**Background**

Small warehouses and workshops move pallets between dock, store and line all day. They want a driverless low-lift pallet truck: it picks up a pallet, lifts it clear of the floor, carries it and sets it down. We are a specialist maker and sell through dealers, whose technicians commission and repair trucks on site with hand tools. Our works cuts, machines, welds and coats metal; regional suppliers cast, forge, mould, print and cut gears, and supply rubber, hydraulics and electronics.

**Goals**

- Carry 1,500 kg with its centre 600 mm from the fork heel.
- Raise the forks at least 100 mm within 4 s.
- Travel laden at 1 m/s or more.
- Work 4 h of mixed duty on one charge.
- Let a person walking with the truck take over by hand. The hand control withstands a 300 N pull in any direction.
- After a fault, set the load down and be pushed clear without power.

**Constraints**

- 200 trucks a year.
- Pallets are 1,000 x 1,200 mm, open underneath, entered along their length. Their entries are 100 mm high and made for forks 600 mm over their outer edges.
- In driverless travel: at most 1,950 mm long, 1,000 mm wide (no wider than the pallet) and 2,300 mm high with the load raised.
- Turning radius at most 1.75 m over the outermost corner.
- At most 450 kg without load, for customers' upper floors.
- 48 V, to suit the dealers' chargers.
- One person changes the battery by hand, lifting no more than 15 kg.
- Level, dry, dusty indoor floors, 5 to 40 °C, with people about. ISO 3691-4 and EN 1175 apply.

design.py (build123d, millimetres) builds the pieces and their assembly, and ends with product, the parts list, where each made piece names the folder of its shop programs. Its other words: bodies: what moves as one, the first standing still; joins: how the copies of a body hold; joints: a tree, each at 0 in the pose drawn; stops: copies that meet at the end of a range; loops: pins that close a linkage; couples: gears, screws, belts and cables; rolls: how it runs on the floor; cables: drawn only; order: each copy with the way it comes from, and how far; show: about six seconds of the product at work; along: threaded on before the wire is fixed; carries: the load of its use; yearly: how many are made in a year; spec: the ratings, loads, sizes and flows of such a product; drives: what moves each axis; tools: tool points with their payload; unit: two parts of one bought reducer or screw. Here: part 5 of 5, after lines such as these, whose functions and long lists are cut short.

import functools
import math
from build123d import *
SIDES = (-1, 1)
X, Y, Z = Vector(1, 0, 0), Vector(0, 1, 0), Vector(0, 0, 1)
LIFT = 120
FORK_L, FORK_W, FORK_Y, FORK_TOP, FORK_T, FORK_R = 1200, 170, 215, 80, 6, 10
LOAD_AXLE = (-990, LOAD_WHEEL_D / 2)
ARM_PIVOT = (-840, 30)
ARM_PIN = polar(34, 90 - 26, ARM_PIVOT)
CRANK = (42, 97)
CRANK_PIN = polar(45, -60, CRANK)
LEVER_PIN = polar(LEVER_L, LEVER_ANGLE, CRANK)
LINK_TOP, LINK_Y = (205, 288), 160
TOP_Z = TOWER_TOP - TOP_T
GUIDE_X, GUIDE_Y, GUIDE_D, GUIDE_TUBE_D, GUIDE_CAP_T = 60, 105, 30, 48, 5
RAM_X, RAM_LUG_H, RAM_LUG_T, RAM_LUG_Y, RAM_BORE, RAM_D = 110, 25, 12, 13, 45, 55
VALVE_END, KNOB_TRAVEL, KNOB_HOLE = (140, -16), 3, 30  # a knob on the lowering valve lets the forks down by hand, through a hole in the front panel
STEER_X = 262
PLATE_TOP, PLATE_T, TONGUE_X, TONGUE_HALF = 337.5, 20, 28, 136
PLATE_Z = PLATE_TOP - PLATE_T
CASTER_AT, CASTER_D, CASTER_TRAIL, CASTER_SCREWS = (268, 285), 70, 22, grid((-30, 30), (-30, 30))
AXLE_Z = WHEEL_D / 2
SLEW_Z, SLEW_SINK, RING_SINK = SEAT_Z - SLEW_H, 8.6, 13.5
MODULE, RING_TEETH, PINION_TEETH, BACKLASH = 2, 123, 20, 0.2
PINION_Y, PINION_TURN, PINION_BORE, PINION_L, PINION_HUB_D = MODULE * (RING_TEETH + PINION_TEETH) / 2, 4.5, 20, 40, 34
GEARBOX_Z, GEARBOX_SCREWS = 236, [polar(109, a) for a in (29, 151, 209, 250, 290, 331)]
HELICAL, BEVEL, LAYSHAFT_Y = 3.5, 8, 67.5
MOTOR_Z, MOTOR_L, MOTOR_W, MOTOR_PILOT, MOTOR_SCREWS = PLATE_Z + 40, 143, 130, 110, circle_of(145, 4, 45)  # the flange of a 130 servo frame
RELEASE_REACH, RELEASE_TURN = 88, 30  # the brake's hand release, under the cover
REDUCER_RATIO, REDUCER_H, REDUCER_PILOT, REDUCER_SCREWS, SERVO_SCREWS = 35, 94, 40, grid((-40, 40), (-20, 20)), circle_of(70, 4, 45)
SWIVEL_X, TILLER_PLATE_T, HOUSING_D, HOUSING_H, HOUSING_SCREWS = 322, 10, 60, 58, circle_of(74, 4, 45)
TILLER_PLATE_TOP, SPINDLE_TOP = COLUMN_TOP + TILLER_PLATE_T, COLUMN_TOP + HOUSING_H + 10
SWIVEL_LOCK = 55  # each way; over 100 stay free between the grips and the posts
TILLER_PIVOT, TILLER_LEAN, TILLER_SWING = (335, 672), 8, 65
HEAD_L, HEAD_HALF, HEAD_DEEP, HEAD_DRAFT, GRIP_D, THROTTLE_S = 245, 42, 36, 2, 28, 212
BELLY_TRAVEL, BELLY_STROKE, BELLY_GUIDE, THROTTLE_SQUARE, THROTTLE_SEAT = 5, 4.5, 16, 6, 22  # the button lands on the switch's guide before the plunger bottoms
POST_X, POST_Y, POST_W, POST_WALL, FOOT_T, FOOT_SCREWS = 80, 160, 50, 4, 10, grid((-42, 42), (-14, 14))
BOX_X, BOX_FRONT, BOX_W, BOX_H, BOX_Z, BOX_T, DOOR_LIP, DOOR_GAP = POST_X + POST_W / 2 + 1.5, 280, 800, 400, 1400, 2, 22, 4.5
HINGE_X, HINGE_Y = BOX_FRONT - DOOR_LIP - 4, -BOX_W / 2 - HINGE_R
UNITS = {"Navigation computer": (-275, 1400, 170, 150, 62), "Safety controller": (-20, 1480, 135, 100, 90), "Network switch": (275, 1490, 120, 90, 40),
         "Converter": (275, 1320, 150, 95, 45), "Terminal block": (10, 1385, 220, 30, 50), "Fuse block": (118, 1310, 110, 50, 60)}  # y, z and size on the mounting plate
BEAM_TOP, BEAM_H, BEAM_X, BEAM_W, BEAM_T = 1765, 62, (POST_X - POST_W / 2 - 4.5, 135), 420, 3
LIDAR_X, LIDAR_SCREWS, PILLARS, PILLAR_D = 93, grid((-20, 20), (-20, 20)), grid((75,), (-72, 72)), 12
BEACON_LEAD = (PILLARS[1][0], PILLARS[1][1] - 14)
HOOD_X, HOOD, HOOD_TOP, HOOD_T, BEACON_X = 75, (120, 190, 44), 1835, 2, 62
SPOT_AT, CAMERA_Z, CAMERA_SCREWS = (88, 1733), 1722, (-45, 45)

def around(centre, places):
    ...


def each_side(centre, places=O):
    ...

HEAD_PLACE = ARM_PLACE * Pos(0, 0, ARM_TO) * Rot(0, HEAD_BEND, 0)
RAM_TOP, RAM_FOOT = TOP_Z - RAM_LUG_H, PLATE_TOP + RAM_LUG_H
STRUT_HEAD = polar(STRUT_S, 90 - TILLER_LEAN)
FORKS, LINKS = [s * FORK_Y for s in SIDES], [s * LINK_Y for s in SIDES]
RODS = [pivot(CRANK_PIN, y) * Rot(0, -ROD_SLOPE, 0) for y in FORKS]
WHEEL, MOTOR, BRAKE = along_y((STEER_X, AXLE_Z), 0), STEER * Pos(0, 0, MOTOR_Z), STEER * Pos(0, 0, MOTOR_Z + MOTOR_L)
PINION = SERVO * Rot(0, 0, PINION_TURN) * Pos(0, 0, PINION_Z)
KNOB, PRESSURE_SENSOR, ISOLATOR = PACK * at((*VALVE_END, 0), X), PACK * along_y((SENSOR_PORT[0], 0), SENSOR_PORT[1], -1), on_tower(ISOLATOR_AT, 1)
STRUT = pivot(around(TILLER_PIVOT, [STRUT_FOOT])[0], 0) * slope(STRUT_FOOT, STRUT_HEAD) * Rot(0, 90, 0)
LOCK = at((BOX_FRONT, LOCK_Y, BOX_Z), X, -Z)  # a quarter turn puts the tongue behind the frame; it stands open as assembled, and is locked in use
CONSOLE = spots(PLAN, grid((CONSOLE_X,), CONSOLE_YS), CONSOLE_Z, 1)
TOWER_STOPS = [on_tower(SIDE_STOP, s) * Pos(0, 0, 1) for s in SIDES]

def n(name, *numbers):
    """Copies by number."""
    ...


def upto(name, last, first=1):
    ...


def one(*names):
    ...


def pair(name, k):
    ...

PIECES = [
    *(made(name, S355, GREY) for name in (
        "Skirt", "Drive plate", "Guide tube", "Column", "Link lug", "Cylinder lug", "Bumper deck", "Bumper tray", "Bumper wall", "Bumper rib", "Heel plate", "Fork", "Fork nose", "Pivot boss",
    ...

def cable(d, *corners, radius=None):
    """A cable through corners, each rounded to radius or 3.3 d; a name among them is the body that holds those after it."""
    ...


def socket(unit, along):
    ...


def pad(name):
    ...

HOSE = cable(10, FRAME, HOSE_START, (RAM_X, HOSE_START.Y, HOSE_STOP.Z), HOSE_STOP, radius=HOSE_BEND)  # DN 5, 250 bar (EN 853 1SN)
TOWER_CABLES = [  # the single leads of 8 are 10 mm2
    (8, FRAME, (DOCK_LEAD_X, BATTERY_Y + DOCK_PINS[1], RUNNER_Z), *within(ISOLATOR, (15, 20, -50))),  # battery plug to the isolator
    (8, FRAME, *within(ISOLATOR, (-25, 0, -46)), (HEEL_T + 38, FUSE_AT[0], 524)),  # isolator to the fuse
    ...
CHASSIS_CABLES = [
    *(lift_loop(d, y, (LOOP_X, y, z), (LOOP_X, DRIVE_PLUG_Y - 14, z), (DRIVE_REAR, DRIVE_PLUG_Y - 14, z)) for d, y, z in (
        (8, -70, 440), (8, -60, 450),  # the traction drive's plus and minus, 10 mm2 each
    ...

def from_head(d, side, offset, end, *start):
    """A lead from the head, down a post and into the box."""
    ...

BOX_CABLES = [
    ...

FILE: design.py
    from_head(6, -1, -4, socket("Navigation computer", 0), (LIDAR_X, 0, BEAM_TOP), (LIDAR_X, 0, SPOT_AT[1] + 3), (SPOT_AT[0] + 3, -100, SPOT_AT[1] + 3), (SPOT_AT[0] + 3, -POST_Y - 4, SPOT_AT[1] + 3)),
    from_head(5, -1, 4, socket("Navigation computer", -20), (BEAM_X[1], 0, CAMERA_Z), (SPOT_AT[0] - 3, 0, CAMERA_Z), (SPOT_AT[0] - 3, -100, SPOT_AT[1] - 3), (SPOT_AT[0] - 3, -POST_Y + 4, SPOT_AT[1] - 3)),
    *(from_head(4, s, 0, pad("lamps") + Y * s * 6, (SPOT_AT[0], s * (BEAM_W / 2 + 16), SPOT_AT[1]), (SPOT_AT[0], s * POST_Y, SPOT_AT[1])) for s in SIDES),
    from_head(3, 1, -7, pad("lamps") - Y * 12, (BEACON_X, 10, HOOD_TOP - 14), (*BEACON_LEAD, HOOD_TOP - 14), (*BEACON_LEAD, SPOT_AT[1]),
              (SPOT_AT[0], 110, SPOT_AT[1]), (SPOT_AT[0], POST_Y - 7, SPOT_AT[1]))]

NEAR_FAR = ((1, "near"), (2, "far"))
TWO_A_POST = one("Near post", "Near post", "Far post", "Far post")
CHASSIS_WELDS = [
    ("Drive plate-1", "Skirt-1"), ("Bumper tray-1", "Skirt-1"), ("Bumper deck-1", "Skirt-1"), ("Bumper wall-1", "Bumper tray-1"), ("Bumper wall-1", "Bumper deck-1"),
    *((f"{a}-{k}", b.format(k)) for k in (1, 2) for a, b in (("Guide tube", "Drive plate-1"), ("Column", "Drive plate-1"), ("Column", "Guide tube-{}"), ("Link lug", "Drive plate-1"),
                                                           ("Cylinder lug", "Drive plate-1"), ("Cover bracket", "Skirt-1"), ("Bumper rib", "Skirt-1"), ("Bumper rib", "Bumper tray-1"), ("Bumper rib", "Bumper deck-1")))]
FRAME_WELDS = [
    *((a, "Heel plate-1") for a in (*one("Near tower side", "Far tower side", "Tower top", "Shelf", "Battery runner"), *upto("Fork", 2), *upto("Fork stiffener", 4), *upto("Inner cheek", 2), *upto("Outer cheek", 2))),
    *((a, b) for a in one("Near tower side", "Far tower side") for b in one("Tower top", "Shelf")), *((a, "Shelf-1") for a in (*upto("Inner cheek", 2), *upto("Outer cheek", 2))),
    *((a, "Tower top-1") for a in n("Cylinder lug", 3, 4)), *((a, f"Fork-{k}") for k in (1, 2) for a in (f"Fork nose-{k}", *pair("Pivot boss", k), *pair("Fork stiffener", k))),
    *((f"Heel gusset-{k}", b) for k in (1, 2) for b in ("Heel plate-1", f"Outer cheek-{k}")), *zip(upto("Stop plate", 2), one("Near tower side", "Far tower side"))]
OTHER_WELDS = [
    *(weld for k in (1, 2) for weld in (
        *((a, f"Crank hub-{k}") for a in (*pair("Crank arm", k), f"Crank lever-{k}")), ("Crank tie-1", f"Crank lever-{k}"), (f"Rod eye-{k}", f"Push rod-{k}"), (f"Adjuster stud-{k}", f"Adjuster eye-{k}"),
        *((a, f"Arm hub-{k}") for a in (*pair("Arm cheek", k), *pair("Arm lug", k))), (f"Tiller yoke-{k}", "Tiller spindle-1"), (f"Tiller cheek-{k}", "Tiller arm-1"),
        (f"Swivel stop-{k}", "Tiller plate-1"), *((a, f"Tiller yoke-{k}") for a in upto("Tiller stop", 2)))),
    *zip(upto("Pin keeper", 4), [*n("Arm lug", 1, 4), *n("Crank arm", 1, 4)]), ("Swivel lug-1", "Tiller spindle-1"), ("Tiller neck-1", "Tiller arm-1"), ("Near post-1", "Post foot-1"), ("Far post-1", "Post foot-2"), ("Box frame-1", "Control box-1")]
PRESSED = [
    *((f"Guide bush-{j}", f"Guide tube-{k}") for k in (1, 2) for j in (k, k + 2)),
    *zip(upto("Eye bush", 4), [*upto("Link lug", 2), *upto("Crank lever", 2)]), *zip(upto("Rod bush", 4), [*upto("Rod eye", 2), *upto("Adjuster eye", 2)]),
    *((f"Arm bush-{k}", f"Pivot boss-{k}") for k in range(1, 5)), *((f"Axle spring pin-{k}", f"Arm cheek-{k}") for k in range(1, 5)),
    *(fit for k in (1, 2) for fit in (
        *((a, f"Crank hub-{k}") for a in pair("Crank bush", k)), *((a, f"Load wheel-{k}") for a in pair("Wheel bearing outer ring", k)), (f"Arm spring pin-{k}", f"Arm hub-{k}"),
        (f"Tiller bush-{k}", f"Tiller yoke-{k}"), (f"Spindle bush-{k}", "Tiller housing-1"), ("Gas spring dowel-1", f"Tiller yoke-{k}"))),
    ("Gas spring pin-1", "Tiller arm-1"), ("Drive tyre-1", "Wheel hub-1"), ("Steering stop pin-1", "Motor ring-1"),
    *zip(upto("Clinch nut", 8), ["Control box-1"] * 4 + ["Box door-1"] * 4),
    ("Tiller pin-1", "Tiller cheek-2"), *zip(upto("Link pin", 4), n("Link plate", 1, 1, 4, 4)),
    *zip(upto("Crank pin", 2), upto("Inner cheek", 2)), *zip(upto("Cylinder pin", 2), n("Cylinder lug", 1, 3))]
CLIPPED = [*zip(upto("Circlip", 5), [*upto("Link pin", 4), "Tiller pin-1"]), *zip(upto("Large circlip", 4), [*upto("Cylinder pin", 2), *upto("Crank pin", 2)]), ("Spindle circlip-1", "Tiller spindle-1"),
           *zip(upto("Rod circlip", 4), upto("Rod pin", 4)), *zip(upto("Hole plug", 2), one("Near tower side", "Far tower side")), *zip(upto("Deck plug", 2), n("Bumper deck", 1, 1)), ("Safety edge-1", "Edge rail-1"),
           *zip([*one("Post cable bush", "Beacon cable bush"), *upto("Box cable bush", 2), *upto("Head cable bush", 4)], [*one("Far post", "Head beam", "Near post", "Far post"), *TWO_A_POST]),
           *zip(upto("Lead bush", 7), [*n("Heel plate", 1, 1), *upto("Outer cheek", 2), *n("Shelf", 1, 1), "Tiller plate-1"]),
           *zip(upto("Harness bush", 3), one("Tower top", "Drive plate", "Drive plate")), *zip(upto("Skirt cable bush", 2), n("Skirt", 1, 1)), ("Edge cable bush-1", "Bumper wall-1")]
RIVETED = [*zip(upto("Box rivet nut", 4), TWO_A_POST), *zip(upto("Beam rivet nut", 4), TWO_A_POST), *((a, "Tiller neck-1") for a in upto("Neck rivet nut", 4))]
JOINS = [*([a, b, "weld"] for a, b in (*CHASSIS_WELDS, *FRAME_WELDS, *OTHER_WELDS)),  # MAG fillets; TIG on the box
         *([a, b, "press"] for a, b in PRESSED), *([a, b, "snap"] for a, b in CLIPPED),
         *([a, b, "crimp"] for a, b in RIVETED),  # the nut's neck is folded behind the wall
         ["Door gasket-1", "Box frame-1", "glue"], ["Rating plate-1", "Near tower side-1", "glue"],  # both are self-adhesive
         ["Belly button-1", "Belly plunger-1", "glue"]]

BODIES = {
    "chassis": one("Skirt"),
    "fork frame": [
        *one("Heel plate", "Near tower side", "Far tower side", "Rating plate", "Tower top", "Shelf", "Harness bush", "Battery", "Battery hatch", "Power pack", "Post cable bush", "Beacon cable bush",
             "Fuse holder", "Junction box", "Near post", "Far post", "Control box", "Box frame", "Door gasket", "Mounting plate", *UNITS, "IO board", "Buzzer", "Aerial", "Aerial nut", "Head beam",
             "Navigation lidar", "Depth camera", "Lidar hood", "Beacon", "Proximity switch", "Battery runner", "Battery plug", "Hose banjo", "Pressure sensor", "Precharge unit", "Battery isolator"),
        *(c for name, count in {
            "Fork": 2, "Fork nose": 2, "Pivot boss": 4, "Arm bush": 4, "Inner cheek": 2, "Outer cheek": 2, "Heel gusset": 2, "Front panel": 2, "Panel screw": 8, "Guide rod": 2, "Guide cap": 4, "Guide screw, thread lock": 4, "Crank pin": 2,
            "Fork tip sensor": 2, "Tip sensor nut": 2, "Pallet switch": 2, "Pallet switch screw": 4, "Hatch screw": 8, "Lead bush": 6, "Pump screw": 4, "Contactor": 2, "Switchgear screw": 6, "Junction screw": 8,
            "Post foot": 2, "Foot screw": 8, "Plate spacer": 4, "Box screw": 4, "Unit screw": 4 * len(UNITS), "Board spacer": 4, "Board screw": 4, "Box hinge leaf": 2, "Box leaf screw": 4, "Clinch nut": 4, "Box cable bush": 2, "Head cable bush": 4, "Panel nut": 8,
            "Box rivet nut": 4, "Beam rivet nut": 4, "Beam screw": 4, "Head screw": 6, "Warning lamp": 2, "Hood pillar": 2, "Pillar screw": 4, "Stop disc": 2, "Box stop button": 2, "Box stop head": 2, "Switch screw": 2,
            "Fork stiffener": 4, "Stop plate": 2, "Hole plug": 2, "Plug screw": 2, "Shim ring": 6, "Isolator screw": 4, "Lamp yoke": 2, "Lamp screw": 4}.items() for c in upto(name, count)),
        *n("Cylinder lug", 3, 4), "Cylinder pin-2", *n("Large circlip", 2, 3, 4), *n("Emergency stop button", 2, 3), *n("Emergency stop head", 2, 3), "Proximity switch-3", *n("Switch screw", 5, 6)],
    "cylinder rod": one("Cylinder rod"), "cylinder barrel": one("Cylinder barrel", "Hose end"),
    "crank": [*upto("Crank hub", 2), *upto("Crank arm", 4), *upto("Crank lever", 2), "Crank tie-1", *upto("Crank bush", 4), *n("Eye bush", 3, 4), *(c for a in ("Rod pin", "Rod circlip", "Pin keeper") for c in n(a, 3, 4))],
    **{name: copies for k, side in NEAR_FAR for name, copies in {
        f"{side} link": [*pair("Link plate", k), *pair("Link pin", k), *pair("Circlip", k)],
        f"{side} push rod": [*(f"{a}-{k}" for a in ("Push rod", "Rod eye", "Adjuster eye", "Adjuster stud", "Adjuster nut")), *n("Rod bush", k, 2 + k)],
        f"{side} wheel arm": [*(f"{a}-{k}" for a in ("Arm hub", "Arm pin", "Arm spring pin", "Load axle", "Bearing spacer", "Rod pin", "Rod circlip", "Pin keeper")),
                              *(c for a in ("Arm cheek", "Arm lug", "Axle spring pin", "Wheel bearing inner ring", "Wheel spacer") for c in pair(a, k))],
        f"{side} load wheel": [f"Load wheel-{k}", *pair("Wheel bearing outer ring", k)],
        f"{side} caster": [f"Caster fork-{k}"], f"{side} caster wheel": [f"Caster wheel-{k}"]}.items()},
    "drive unit": [*one("Slewing inner ring", "Ring gear", "Gearbox case", "Motor ring", "Steering stop pin", "Traction stator", "Brake", "Traction encoder"), *upto("Ring gear screw", 12),
                   *upto("Gearbox screw", 6), *upto("Motor ring screw", 6), *upto("Motor screw", 4), *upto("Brake screw", 3), *upto("Encoder screw", 2)],
    "drive wheel": [*one("Gearbox output", "Wheel hub", "Drive tyre"), *upto("Hub screw", 6)],
    "layshaft": one("Gearbox layshaft"),
    "traction rotor": one("Traction rotor", "Gearbox input", "Brake disc"),
    "steering pinion": one("Reducer output", "Steering pinion", "Pinion key", "Pinion washer", "Pinion screw, thread lock"),
    "steering rotor": one("Steering rotor", "Reducer input"),
    "tiller yoke": [*one("Tiller spindle", "Spindle circlip", "Swivel lug", "Gas spring dowel"), *(c for a in ("Tiller yoke", "Tiller bush", "Tiller stop", "Tiller switch", "Tiller switch nut") for c in upto(a, 2))],
    "tiller": [*one("Tiller arm", "Tiller pin", "Gas spring pin", "Tiller neck", "Front shell", "Rear shell", "Throttle sensor", "Belly switch"), "Circlip-5", *upto("Neck screw", 4), *upto("Neck washer", 4), *upto("Neck rivet nut", 4), *upto("Shell screw", 4),
               *(c for a in ("Tiller cheek", "Throttle sensor screw") for c in upto(a, 2)), *upto("Tiller button", 5), *upto("Button nut", 6)],
    "gas spring rod": one("Gas spring rod"), "gas spring tube": one("Gas spring tube"),
    "throttle": [*one("Throttle rotor", "Throttle shaft"), *upto("Throttle wing", 2), *upto("Wing screw", 2)],
    "belly button": one("Belly plunger", "Belly button"),
    "box door": [*one("Box door", "Lock body", "Run lamp"), *upto("Door hinge leaf", 2), *upto("Door leaf screw", 4), *upto("Clinch nut", 8, 5), *upto("Push button", 2), *upto("Status lamp", 2), *upto("Door nut", 6)],
    "door lock": one("Lock barrel", "Lock tongue", "Tongue washer", "Tongue screw"),
    "isolator": one("Isolator knob"), "lowering knob": one("Lowering knob"), "brake release": one("Brake lever"),
}


def xyz(place, y=0):
    return [place[0], y, place[1]]


def joint(name, parent, point, axis, span=None, kind="hinge", moves=None, **more):
    return {"name": name, "type": kind, "on": parent, "moves": moves or name, "at": list(point), "axis": list(axis), **({"range": span} if span else {}), **more}


HEAD_UP, STRUT_UP = HEAD_PLACE.z_axis.direction, STRUT.z_axis.direction
HEAD_OUT = HEAD_PLACE.x_axis.direction

JOINTS = [
    joint("lift", "chassis", (GUIDE_X, 0, TOP_Z), Z, [0, LIFT], "slide", "fork frame"),
    joint("steering", "chassis", (STEER_X, 0, SLEW_Z), Z, [-90, 90], moves="drive unit"),
    joint("traction", "drive unit", (STEER_X, 0, AXLE_Z), Y, moves="drive wheel"),
    joint("layshaft", "drive unit", (STEER_X, LAYSHAFT_Y, GEARBOX_Z), Z),
    joint("traction rotor", "drive unit", (STEER_X, 0, MOTOR_Z), Z),
    joint("steering pinion", "chassis", (STEER_X, PINION_Y, PLATE_Z), Z),
    joint("steering rotor", "chassis", (STEER_X, PINION_Y, PLATE_TOP + REDUCER_H), Z),
    joint("cylinder rod", "chassis", (RAM_X, 0, RAM_FOOT), Y),
    joint("cylinder barrel", "cylinder rod", (RAM_X, 0, RAM_TOP), Z, [0, LIFT], "slide"),
    joint("crank", "fork frame", xyz(CRANK), Y),
    *(j for (k, side), y, link, caster in zip(NEAR_FAR, FORKS, LINKS, each_side(CASTER_AT)) for j in (
        joint(f"{side} link", "crank", xyz(LEVER_PIN, link), Y), joint(f"{side} push rod", "crank", xyz(CRANK_PIN, y), Y), joint(f"{side} wheel arm", "fork frame", xyz(ARM_PIVOT, y), -Y),
        joint(f"{side} load wheel", f"{side} wheel arm", xyz(LOAD_AXLE, y), Y), joint(f"{side} caster", "chassis", (*caster, 108), Z),
        joint(f"{side} caster wheel", f"{side} caster", (caster[0] - CASTER_TRAIL, caster[1], CASTER_D / 2), Y))),
    joint("tiller swivel", "chassis", (SWIVEL_X, 0, TILLER_PLATE_TOP), Z, moves="tiller yoke", span=[-SWIVEL_LOCK, SWIVEL_LOCK], holds_by=["Friction ring-1", "Tiller spindle-1"]),
    joint("tiller", "tiller yoke", xyz(TILLER_PIVOT), Y, [0, TILLER_SWING], holds_by="load"),  # the gas spring raises it to its upper stop, with 8 N m against its own 5 at most
    joint("gas spring rod", "tiller yoke", STRUT.position, Y),
    joint("gas spring tube", "gas spring rod", STRUT.position, -STRUT_UP, [0, 58], "slide"),
    joint("throttle", "tiller", (HEAD_PLACE * Pos(0, 0, THROTTLE_S)).position, Y, [-35, 35], holds_by="hand"),  # the sensor's spring centres it
    joint("belly button", "tiller", (HEAD_PLACE * Pos(0, 0, HEAD_L)).position, -HEAD_UP, [0, BELLY_STROKE], "slide", holds_by=["Belly plunger-1", "Belly switch-1"]),
    joint("box door", "fork frame", (HINGE_X, HINGE_Y, BOX_Z), -Z, [0, 160], holds_by="hand"),
    joint("door lock", "box door", LOCK.position, X, [0, 90], holds_by=["Lock barrel-1", "Lock body-1"]),
    joint("isolator", "fork frame", ISOLATOR.position, ISOLATOR.z_axis.direction, [0, 90], holds_by=["Isolator knob-1", "Battery isolator-1"]),
    joint("lowering knob", "fork frame", KNOB.position, -X, [0, KNOB_TRAVEL], "slide", holds_by=["Lowering knob-1", "Power pack-1"]),
    joint("brake release", "drive unit", BRAKE.position, Z, [0, RELEASE_TURN], holds_by=["Brake lever-1", "Brake-1"]),
]


def put(copies, way=None, travel=None):
    """A step of the assembly: copies come from way over travel, or along a path of moves."""
    step = {"put": [copies] if isinstance(copies, str) else copies}
    if isinstance(way, list):
        return {**step, "path": [list(move) for move in way]}
    return {**step, "from": list(way), "travel": travel} if way else step


def group(name, *steps):
    return {"group": name, "steps": list(steps)}


def both(name, travel, first=1, way=Y):
    """The near copy from -y and the far one from +y."""
    return [put(f"{name}-{first}", -way, travel), put(f"{name}-{first + 1}", way, travel)]


def fitted(device, nut_name, place, depth=60):
    """A panel device from outside, and its nut from behind."""
    out = place.z_axis.direction
    return [put(device, out, 80), put(nut_name, -out, depth)]


def wheel_arm(k, out):
    (a, b), side = (2 * k - 1, 2 * k), NEAR_FAR[k - 1][1]
    bearing = lambda j: [f"Wheel bearing outer ring-{j}", f"Wheel bearing inner ring-{j}"]
    return [
        group(f"{side} roller", put(f"Load wheel-{k}"), put(bearing(a), -Y, 30), put(f"Bearing spacer-{k}", Y, 100), put(bearing(b), Y, 30), *both("Wheel spacer", 30, a)),
        group(f"{side} adjuster", put(f"Adjuster eye-{k}"), put(f"Adjuster stud-{k}", -ROD_WAY, 30), put(f"Rod bush-{2 + k}", Y, 30), put(f"Adjuster nut-{k}", -ROD_WAY, 60)),
        group(f"{side} rod", put(f"Push rod-{k}"), put(f"Rod eye-{k}", -ROD_WAY, 30), put(f"Rod bush-{k}", Y, 30), put(f"@{side} adjuster", ROD_WAY, 60)),
        group(f"{side} arm", put(f"Arm hub-{k}"), put(pair("Arm lug", k), Z, 40), put(f"Pin keeper-{k}", out, 30), *both("Arm cheek", 30, a), put(f"@{side} roller", Z, 80),
              put(f"Load axle-{k}", Y, 140), put(pair("Axle spring pin", k), Z, 60), put(f"@{side} rod", Z, 60), put(f"Rod pin-{k}", out, 80), put(f"Rod circlip-{k}", -out, 70))]


ROD_WAY = RODS[0].x_axis.direction
ORDER = [
    # Fork frame
    put("Heel plate-1"), put(upto("Fork", 2), -X, 50), put(upto("Fork nose", 2), -Z, 60), put(upto("Pivot boss", 4), -Z, 60), put(upto("Fork stiffener", 4), -Z, 40),
    put([*upto("Inner cheek", 2), *upto("Outer cheek", 2)], X, 170), put(upto("Heel gusset", 2), -Z, 30), put(one("Shelf", "Battery runner"), X, 180),
    group("tower top", put("Tower top-1"), put(n("Cylinder lug", 3, 4), -Z, 30)), put("@tower top", Z, 60),  # its lugs are reamed before it goes on
    put("Near tower side-1", -Y, 60), put("Far tower side-1", Y, 60), *(put(f"Stop plate-{k}", place.z_axis.direction, 30) for k, place in enumerate(TOWER_STOPS, 1)),
    put(n("Arm bush", 1, 3), [Y * 20, -Z * 50]), put(n("Arm bush", 2, 4), [-Y * 20, -Z * 50]),
    put(upto("Fork tip sensor", 2), -X, 60), put(upto("Tip sensor nut", 2), [X * 45, -Z * 70]),
    group("power pack", put(one("Power pack", "Lowering knob")), put("Pressure sensor-1", -Y, 60)),
    put("@power pack", X, 200), put("Hose banjo-1", X, 80), put(n("Lead bush", 1, 2), X, 180), put("Lead bush-3", [-Y * 14, -Z * 70]), put("Lead bush-4", [Y * 14, -Z * 70]),
    put(n("Lead bush", 5, 6), [Z * 14, X * 160]), put("Harness bush-1", Z, 30),
    # Linkage
    group("crank", put("Crank tie-1"), *both("Crank lever", 30), *both("Crank hub", 170), put("Crank arm-2", -Y, 130), put("Crank arm-1", -Y, 130), put("Crank arm-3", Y, 130), put("Crank arm-4", Y, 130),
          *both("Pin keeper", 30, 3), put(n("Crank bush", 1, 3), -Y, 30), put(n("Crank bush", 2, 4), Y, 30), *both("Eye bush", 30, 3), put(upto("Link plate", 4), X, 60),
          put("Link pin-1", -Y, 60), put("Link pin-3", Y, 60), put("Circlip-1", Y, 20), put("Circlip-3", -Y, 20)),
    put("@crank", X, 200), put(upto("Shim ring", 2), -Z, 100), put("Crank pin-1", [Y * 195, -Z * 100]), put("Crank pin-2", [-Y * 195, -Z * 100]),
    *(put(copy, [Y * s * 10, -Z * 100]) for k, s in zip((3, 4), SIDES) for copy in (*n("Shim ring", k, k + 2), f"Large circlip-{k}")),
    *wheel_arm(1, -Y), *wheel_arm(2, Y), put("@near arm", -Z, 90), put("@far arm", -Z, 90), *both("Arm pin", 180), put(upto("Arm spring pin", 2), -Z, 50),
    put("Rod pin-3", [-Y * 51, X * 40, -Z * 70]), put("Rod pin-4", [Y * 51, X * 40, -Z * 70]), put("Rod circlip-3", [Y * 10, -Z * 70]), put("Rod circlip-4", [-Y * 10, -Z * 70]), *both("Hole plug", 30),
    # Equipment of the tower
    put("Battery plug-1", X, 100), put(upto("Plug screw", 2), [Z * 20, X * 60]),
    put("Precharge unit-1", [X * 5, -Z * 45, X * 200]), put(["Junction box-1", "Fuse holder-1", *upto("Contactor", 2), "Proximity switch-1"], X, 200),
    put([*upto("Junction screw", 8), *upto("Switchgear screw", 6), *upto("Pump screw", 4)], X, 200), put(n("Switch screw", 1, 2), [Z * 20, X * 200]),
    put(upto("Pallet switch", 2), -X, 30), put(upto("Pallet switch screw", 4), -X, 30), put("Rating plate-1", -Y, 30),
    put(one("Battery isolator", "Isolator knob"), ISOLATOR.z_axis.direction, 80), put(upto("Isolator screw", 4), ISOLATOR.z_axis.direction, 30),
    *(step for k, place in enumerate(TOWER_STOPS, 1) for step in (
        put(f"Stop disc-{k}", place.z_axis.direction, 30), put([f"Emergency stop button-{k + 1}", f"Emergency stop head-{k + 1}"], place.z_axis.direction, 60),
        put(f"Panel nut-{k}", [place.z_axis.direction * -40, X * 100]))),
    group("cylinder", put(one("Cylinder barrel", "Cylinder rod")), put("Hose end-1", -Y, 30)), put("@cylinder", X, 120), put("Cylinder pin-2", [-Y * 62, X * 100]), put("Large circlip-2", [Y * 10, X * 100]),
    # Chassis
    group("chassis", put("Drive plate-1"), put(upto("Guide tube", 2), Z, 80), put(upto("Cylinder lug", 2), Z, 30), put(upto("Column", 2), X, 60), put(upto("Link lug", 2), -Z, 30), put("Skirt-1", -Z, 60), *both("Cover bracket", 30),
          put("Bumper tray-1", -Z, 30), put(upto("Bumper rib", 2), -X, 30), put("Bumper wall-1", -Z, 120), put("Bumper deck-1", X, 260),
          put(n("Guide bush", 1, 2), -Z, 40), put(n("Guide bush", 3, 4), Z, 40), *both("Eye bush", 70), put(n("Harness bush", 2, 3), Z, 30), *both("Skirt cable bush", 20, way=-Y)),
    put("@chassis", X, 250), put(upto("Guide rod", 2), Z, 560), *(put(f"Guide cap-{k}", [-Z * 10, Y * -s * 30, -Z * 140]) for k, s in zip((1, 2), SIDES)),
    put(n("Guide cap", 3, 4), Z, 30), put(n("Guide screw, thread lock", 1, 2), -Z, 150), put(n("Guide screw, thread lock", 3, 4), Z, 40),
    put("Link pin-2", -Y, 80), put("Link pin-4", Y, 80), put("Circlip-2", [Y * 30, -Z * 280]), put("Circlip-4", [-Y * 30, -Z * 280]),
    put("Cylinder pin-1", [-Y * 62, Z * 100, X * 330]), put("Large circlip-1", [Y * 10, Z * 100, X * 330]),
    put("Proximity switch-3", X, 100), put(n("Switch screw", 5, 6), [-Z * 20, X * 100]),
    *(put(f"Front panel-{k}", [X * 5.5, Y * s * 350]) for k, s in zip((1, 2), SIDES)), put(upto("Panel screw", 8), X, 300),
    # Drive unit
    put(one("Slewing outer ring", "Slewing inner ring"), -Z, 320), put(upto("Slewing screw", 12), -Z, 340), put("Ring gear-1", -Z, 300), put(upto("Ring gear screw", 12), -Z, 320),
    group("motor ring", put("Motor ring-1"), put("Steering stop pin-1", X, 50)), put("@motor ring", Z, 280), put(upto("Motor ring screw", 6), Z, 280),
    group("reducer", put(one("Reducer case", "Reducer output", "Reducer input")), put("Pinion key-1", PINION.x_axis.direction, 20)), put("@reducer", Z, 320), put(upto("Reducer screw", 4), Z, 260),
    *(put(copy, [-Z * (PINION_L + 2), X * 50, -Z * 250]) for copy in one("Steering pinion", "Pinion washer", "Pinion screw, thread lock")),
    group("wheel", put("Wheel hub-1"), put("Drive tyre-1", Y, 100)),
    group("gearbox", put(one("Gearbox case", "Gearbox input", "Gearbox layshaft", "Gearbox output")), put("@wheel", -Y, 140), put(upto("Hub screw", 6), -Y, 60)),
    put("@gearbox", -Z, 350), put(upto("Gearbox screw", 6), -Z, 300),
    put(one("Traction stator", "Traction rotor"), Z, 300), put(upto("Motor screw", 4), Z, 250), put(one("Brake", "Brake disc", "Brake lever"), Z, 120), put(upto("Brake screw", 3), Z, 120),
    put("Traction encoder-1", Z, 60), put(upto("Encoder screw", 2), Z, 60),
    put(one("Steering stator", "Steering rotor"), Z, 200), put(upto("Steering motor screw", 4), Z, 200), put("Proximity switch-2", X, 40), put(n("Switch screw", 3, 4), Z, 40),
    put(one("Traction drive", "Steering drive"), -Y, 100), put(upto("Drive screw", 8), -Y, 100),
    # Bumper
    *(step for k, side in NEAR_FAR for step in (
        group(f"{side} scanner", put([f"Safety scanner-{k}", f"Scanner window-{k}"]), put(f"Scanner plate-{k}", -Z, 30), put(upto("Scanner screw", 4 * k, 4 * k - 3), -Z, 30)),
        put(upto("Disc spring stack", 3 * k, 3 * k - 2), Z, 120), put(f"@{side} scanner", Z, 120))),
    put(upto("Levelling screw", 6), Z, 120), put([*upto("Scanner lid", 2), *upto("Deck plug", 2)], Z, 30), put(upto("Lid screw", 6), Z, 30),
    put(upto("Caster shim", 2), -Z, 140), *(put([f"Caster plate-{k}", f"Caster fork-{k}", f"Caster wheel-{k}"], -Z, 140) for k in (1, 2)), put(upto("Caster screw", 8), Z, 40),
    put("Edge rail-1", X, 160), put(upto("Edge screw", 6), X, 40), *both("Edge screw", 40, 7), put("Edge cable bush-1", X, 30), put("Safety edge-1", X, 160),
    put("Obstacle sensor-1", X, 40), put(upto("Obstacle sensor screw", 2), X, 40),
    # Tiller
    group("tiller plate", put("Tiller plate-1"), put(upto("Swivel stop", 2), Z, 30), put("Lead bush-7", Z, 20)), put("@tiller plate", Z, 150), put(upto("Tiller plate screw", 4), Z, 150), put("Plug block-1", Z, 150), put(upto("Plug block screw", 4), Z, 150),
    group("tiller housing", put("Tiller housing-1"), *both("Spindle bush", 30, way=Z)),
    put("@tiller housing", Z, 100), put(upto("Housing screw", 4), Z, 100),
    put([*upto("Long standoff", 4), *upto("Short standoff", 4)], Z, 130), put("Friction ring-1", Z, 100),
    group("yoke", put("Tiller spindle-1"), put(upto("Tiller yoke", 2), Z, 30), put("Swivel lug-1", X, 30), put(upto("Tiller stop", 2), Y, 60), *both("Tiller bush", 30), *both("Tiller switch", 30),
          *(put(f"Tiller switch nut-{k}", [Y * -s * 5.5, -X * 40]) for k, s in zip((1, 2), SIDES))),
    put("@yoke", Z, 150), put("Spindle circlip-1", [-Z * 16, X * 100]), put("Tiller angle sensor-1", [-Z * 10.5, X * 120]), put(upto("Sensor screw", 2), [-Z * 18, X * 100]),
    group("rear shell", put("Rear shell-1"), put(one("Throttle sensor", "Throttle rotor"), -HEAD_OUT, 60), put(upto("Throttle sensor screw", 2), -HEAD_OUT, 60), put("Throttle shaft-1", Y, 140),
          put(one("Belly switch", "Belly plunger"), HEAD_UP, 50), put("Button nut-6", [HEAD_UP * -19, HEAD_OUT * -40])),
    group("front shell", put("Front shell-1"), put(upto("Tiller button", 5), -HEAD_OUT, 40), put(upto("Button nut", 5), HEAD_OUT, 50)),
    group("tiller", put("Tiller arm-1"), put("Tiller neck-1", HEAD_UP, 30), *both("Tiller cheek", 30), put(n("Neck rivet nut", 1, 2), -HEAD_OUT, 30), put(n("Neck rivet nut", 3, 4), HEAD_OUT, 30),
          put("@rear shell", HEAD_OUT, 80), put(n("Neck washer", 3, 4), HEAD_OUT, 30), put(n("Neck screw", 3, 4), HEAD_OUT, 30),
          put("@front shell", -HEAD_OUT, 80), put(n("Neck washer", 1, 2), -HEAD_OUT, 30), put(n("Neck screw", 1, 2), -HEAD_OUT, 30), put(upto("Shell screw", 4), HEAD_OUT, 60),
          put("Belly button-1", HEAD_UP, 40), *both("Throttle wing", 40), *both("Wing screw", 40),
          put(one("Gas spring rod", "Gas spring tube"), -STRUT_UP, 200), put("Gas spring pin-1", Y, 60)),
    put("@tiller", Z.rotate(Axis.Y, 30), 130), put("Tiller pin-1", Y, 200), put("Circlip-5", -Y, 200), put("Gas spring dowel-1", Y, 200),
    # The deck goes on once all leads are plugged in
    group("deck", put("Top deck-1"), *(step for k, device in enumerate((["Charging socket-1"], ["Key switch-1"], one("Emergency stop button", "Emergency stop head"), ["Battery gauge-1"]))
                                       for step in fitted(device, f"Deck nut-{k + 1}", CONSOLE[k], 110))),
    put("Tiller deck-1", X, 120), put("@deck", Z, 150), put(upto("Deck screw", 8), Z, 100),
    # Posts, box and head
    group("near post", put("Post foot-1"), put("Near post-1", Z, 30)), group("far post", put("Post foot-2"), put("Far post-1", Z, 30)), put("@near post", Z, 40), put("@far post", Z, 40), put(upto("Foot screw", 8), Z, 40),
    put(["Post cable bush-1", *n("Head cable bush", 1, 3)], -Y, 30), put(n("Head cable bush", 2, 4), Y, 30), put(upto("Box rivet nut", 4), X, 30), put(upto("Beam rivet nut", 4), -X, 30),
    group("mounting plate", put("Mounting plate-1"), put([*one(*UNITS), *upto("Board spacer", 4)], X, 30), put("IO board-1", X, 100), put([*upto("Unit screw", 4 * len(UNITS)), *upto("Board screw", 4)], X, 110)),
    group("box", put("Control box-1"), put("Box frame-1", X, 30), put(upto("Clinch nut", 4), [Y * 40, X * 60]), put("Door gasket-1", X, 30), put("Aerial-1", Z, 40), put("Aerial nut-1", [-Z * 45, X * 150])),
    put("@box", X, 30), put(upto("Plate spacer", 4), X, 190), put("@mounting plate", X, 190), put([*upto("Box screw", 4), *upto("Box cable bush", 2)], X, 190), put("Buzzer-1", -Z, 60), put("Panel nut-5", [Z * 45, X * 150]),
    *(step for k, s in zip((1, 2), SIDES) for step in (put([f"Box stop button-{k}", f"Box stop head-{k}"], Y * s, 60), put(f"Panel nut-{2 + k}", [Y * -s * 45, X * 150]))),
    group("door", put("Box door-1"), put(upto("Clinch nut", 8, 5), [Y * 8, -X * 40]), put([*upto("Push button", 2), *upto("Status lamp", 2), "Run lamp-1", *one("Lock body", "Lock barrel")], X, 60), put(upto("Door nut", 6), -X, 60),
          put("Lock tongue-1", -X, 40), put("Tongue washer-1", -X, 40), put("Tongue screw-1", -X, 40)),
    put("@door", X, 60), put([*upto("Box hinge leaf", 2), *upto("Door hinge leaf", 2)], -Y, 30), put([*upto("Box leaf screw", 4), *upto("Door leaf screw", 4)], -Y, 30),
    group("hood", put("Lidar hood-1"), put("Beacon-1", Z, 40), put("Panel nut-8", -Z, 60)),
    group("head", put("Head beam-1"), put(one("Beacon cable bush", "Navigation lidar"), Z, 30), put("Depth camera-1", X, 30), put(upto("Head screw", 4), -Z, 80), put(n("Head screw", 5, 6), [-X * 12, -Z * 60]),
          *(put([f"Lamp yoke-{k}", f"Warning lamp-{k}"], Y * s, 40) for k, s in zip((1, 2), SIDES)), put(n("Lamp screw", 1, 3), -X, 30), put(n("Lamp screw", 2, 4), X, 30),
          put("Panel nut-6", [Y * 20, -Z * 60]), put("Panel nut-7", [-Y * 20, -Z * 60]), put(upto("Hood pillar", 2), Z, 30), put(n("Pillar screw", 1, 2), -Z, 80),
          put("@hood", Z, 60), put(n("Pillar screw", 3, 4), Z, 90)),
    put("@head", Z, 80), put(upto("Beam screw", 4), -X, 30),
    # Battery and cover
    group("battery", put("Battery-1"), put("Battery hatch-1", -X, 20), put(upto("Hatch screw", 4), -X, 20)), put("@battery", -X, 180), put(upto("Hatch screw", 8, 5), -X, 20),
    put("Drive cover-1", X, 300), put(upto("Cover washer", 6), X, 40), put(upto("Cover screw", 6), X, 40),
]

CABLES = [HOSE, *(cable(*way) for way in (*TOWER_CABLES, *CHASSIS_CABLES, *BOX_CABLES))]

product = {
    "name": "Driverless low-lift pallet truck",
    "yearly": 200,
    "pieces": {name: entry for piece in PIECES for name, entry in piece.items()},
    "bodies": BODIES,
    "joins": JOINS,
    "joints": JOINTS,
    "stops": [{"joint": name, "at": value, "between": between} for name, value, between in (
        ("lift", 0, ["Tower top-1", "Guide tube-1"]), ("lift", LIFT, ["Shelf-1", "Guide tube-1"]),
        ("tiller", 0, ["Tiller cheek-1", "Tiller stop-1"]), ("tiller", TILLER_SWING, ["Tiller cheek-1", "Tiller stop-2"]),
        ("tiller swivel", -SWIVEL_LOCK, ["Swivel lug-1", "Swivel stop-1"]), ("tiller swivel", SWIVEL_LOCK, ["Swivel lug-1", "Swivel stop-2"]),
        ("belly button", BELLY_STROKE, ["Belly button-1", "Belly switch-1"]), ("lowering knob", KNOB_TRAVEL, ["Lowering knob-1", "Power pack-1"]))],
    "loops": [*({"between": [f"{side} link", "chassis"], "at": xyz(LINK_TOP, y), "axis": list(Y)} for (k, side), y in zip(NEAR_FAR, LINKS)),
              *({"between": [f"{side} push rod", f"{side} wheel arm"], "at": xyz(ARM_PIN, y), "axis": list(Y)} for (k, side), y in zip(NEAR_FAR, FORKS)),
              {"between": ["cylinder barrel", "fork frame"], "at": [RAM_X, 0, RAM_TOP], "axis": list(Y)},
              {"between": ["gas spring tube", "tiller"], "at": xyz(around(TILLER_PIVOT, [STRUT_HEAD])[0]), "axis": list(Y)}],
    "couples": [
        {"follows": "steering pinion", "drive": "steering", "ratio": -RING_TEETH / PINION_TEETH, "between": ["Steering pinion-1", "Ring gear-1"]},
        {"follows": "steering rotor", "drive": "steering pinion", "ratio": REDUCER_RATIO, "between": ["Reducer input-1", "Reducer output-1"], "unit": True},
        {"follows": "layshaft", "drive": "traction", "ratio": BEVEL, "between": ["Gearbox layshaft-1", "Gearbox output-1"], "unit": True},
        {"follows": "traction rotor", "drive": "layshaft", "ratio": -HELICAL, "between": ["Gearbox input-1", "Gearbox layshaft-1"], "unit": True}],
    "drives": [
        {"joint": "traction", "by": ["Traction stator-1", "Traction rotor-1"], "rated": 125, "peak": 250, "speed": 642, "brake": True},
        {"joint": "steering", "by": ["Steering stator-1", "Steering rotor-1"], "rated": 230, "peak": 460, "speed": 84},
        {"joint": "lift", "by": ["Cylinder rod-1", "Cylinder barrel-1"], "rated": 19000, "peak": 19800, "speed": 50, "brake": True}],  # 120 and 125 bar. The lift has no brake: the check valve holds the load
    "tools": [{"on": f"Fork-{k}", "at": [-FORK_L / 2, y, FORK_TOP], "payload_kg": 750} for k, y in zip((1, 2), FORKS)],  # 1500 kg on both
    "carries": [{"on": upto("Fork", 2), "newtons": 14700}],
    "rolls": {"along": list(X), "driven_by": "traction", "wheels": [
        ["traction", "Drive tyre-1"], *([f"{side} load wheel", f"Load wheel-{k}"] for k, side in NEAR_FAR), *([f"{side} caster wheel", f"Caster wheel-{k}"] for k, side in NEAR_FAR)]},
    # 48 V, 60 A: battery, drawer plug, isolator, slow 60 A fuse, main contactor, junction box; from there the traction drive (40 A, 100 A peak), a 20 A fuse and the steering drive (12 A), and by its own contactor the pump.
    # Precharge: 60 A fuse, 5 A fuse, relay and 22 ohm across the main contactor fill the drives' links with 2.3 A at most; the contactor closes when both report 95 % of the pack's volts, after about 0.3 s.
    # The pump runs only while the truck stands; at 116 bar and 50 mm/s it takes 29 A for the 2.4 s of a lift. The relief opens at 125 bar, and above 105 % of the rated load the pressure sensor bars travel.
    # Charging: socket, 30 A fuse, 60 A fuse, isolator, battery. The plug opens the socket's pilot contact; the safety controller then holds safe torque off and the brake (EN 1175).
    # After a fault: the isolator makes the truck dead; with the cover off, the valve's knob lowers the load and the brake's lever frees the wheel, and a spanner on the steering motor's upper shaft end straightens it. While that lever is latched its switch bars travel.
    # 48 V, 10 A: 60 A fuse, 10 A fuse, key switch, power harness, converter. 24 V, 8 A: converter, fuse block, terminal block. Each branch trips alone: computer 3 A, safety controller 2 A, network switch 1 A,
    # lidar and camera 1 A, IO board 3 A; and by the power harness the tower's sensors 1 A, the drives' logic and the brake 3 A, the plug block 3 A, which fuses each of its leads again with 1 A.
    # The key's supply contact has its own lead from the junction box, and the gauge lies behind it; only the key's mode contacts go by the plug block.
    # Traction motor: three single leads to its drive, and one for its brake (24 V, 1 A, from the drive's safe brake output), release switch and encoder. Steering motor and its encoder: one cable to the steering drive.
    # To the safety controller, 27 inputs: five stop buttons, two scanners, safety edge, the belly switch's NC contact, both tiller switches, the key's two mode contacts, the door's start and reset buttons, the main
    # contactor's mirror contact, the charging pilot and the brake's release switch; also speed and wheel angle from both drives' safe encoder outputs, which the logic supply keeps alive through every stop.
    # Six of its semiconductor outputs, as three complementary pairs, pick one of eight field sets in both scanners by mode, speed and angle; a seventh drives the precharge relay.
    # In a turn the fields take in the leading flank. Fork-first travel, and travel with the wheel turned more than 45 degrees, are held to 0.3 m/s.
    # Its relays drop the main contactor, both drives' safe torque off, the brake's supply and, at the IO board's enable plug, the supply of the lowering valve and the pump's contactor: a stop halts the lift both ways.
    # A scanner's stop leaves the main contactor shut; stop buttons and safety edge drop it.
    # While the belly switch is pressed it permits only travel away from the operator, which the switch's NO contact commands through the IO board.
    # IO board: drives the pump's contactor, the lowering valve, lamps, beacon and buzzer; reads two fork tip sensors, two pallet switches, the forks-up, forks-down and steering zero switches and the belly switch.
    # Throttle, tiller buttons, tiller angle, pressure and obstacle sensors and both drives: CAN to the computer. Lidar and camera: Ethernet with 24 V. No unit has a fan. The signal harness has 57 of its 61 cores in use.
    # Hanging loops take the lift and the steering. The ties that fix all leads every 150 and behind each plug aren't drawn
    "cables": CABLES,
    "order": ORDER,
    "show": [{"move": {"traction": -400, "door lock": 90}, "seconds": 1.4}, {"move": {"lift": LIFT}, "seconds": 1.4}, {"move": {"traction": 0}, "seconds": 1.4},
             {"move": {"steering": 70, "tiller swivel": 43, "tiller": 35}, "seconds": 1}, {"move": {"steering": 0, "tiller swivel": 0, "tiller": 0}, "seconds": 0.8}, {"move": {"lift": 0}, "seconds": 1}],
    "spec": {"grams": 390000, "size": [1735, 880, 1900], "volts": 48, "watts": 260, "run_hours": 4, "use": "vehicle"},
}
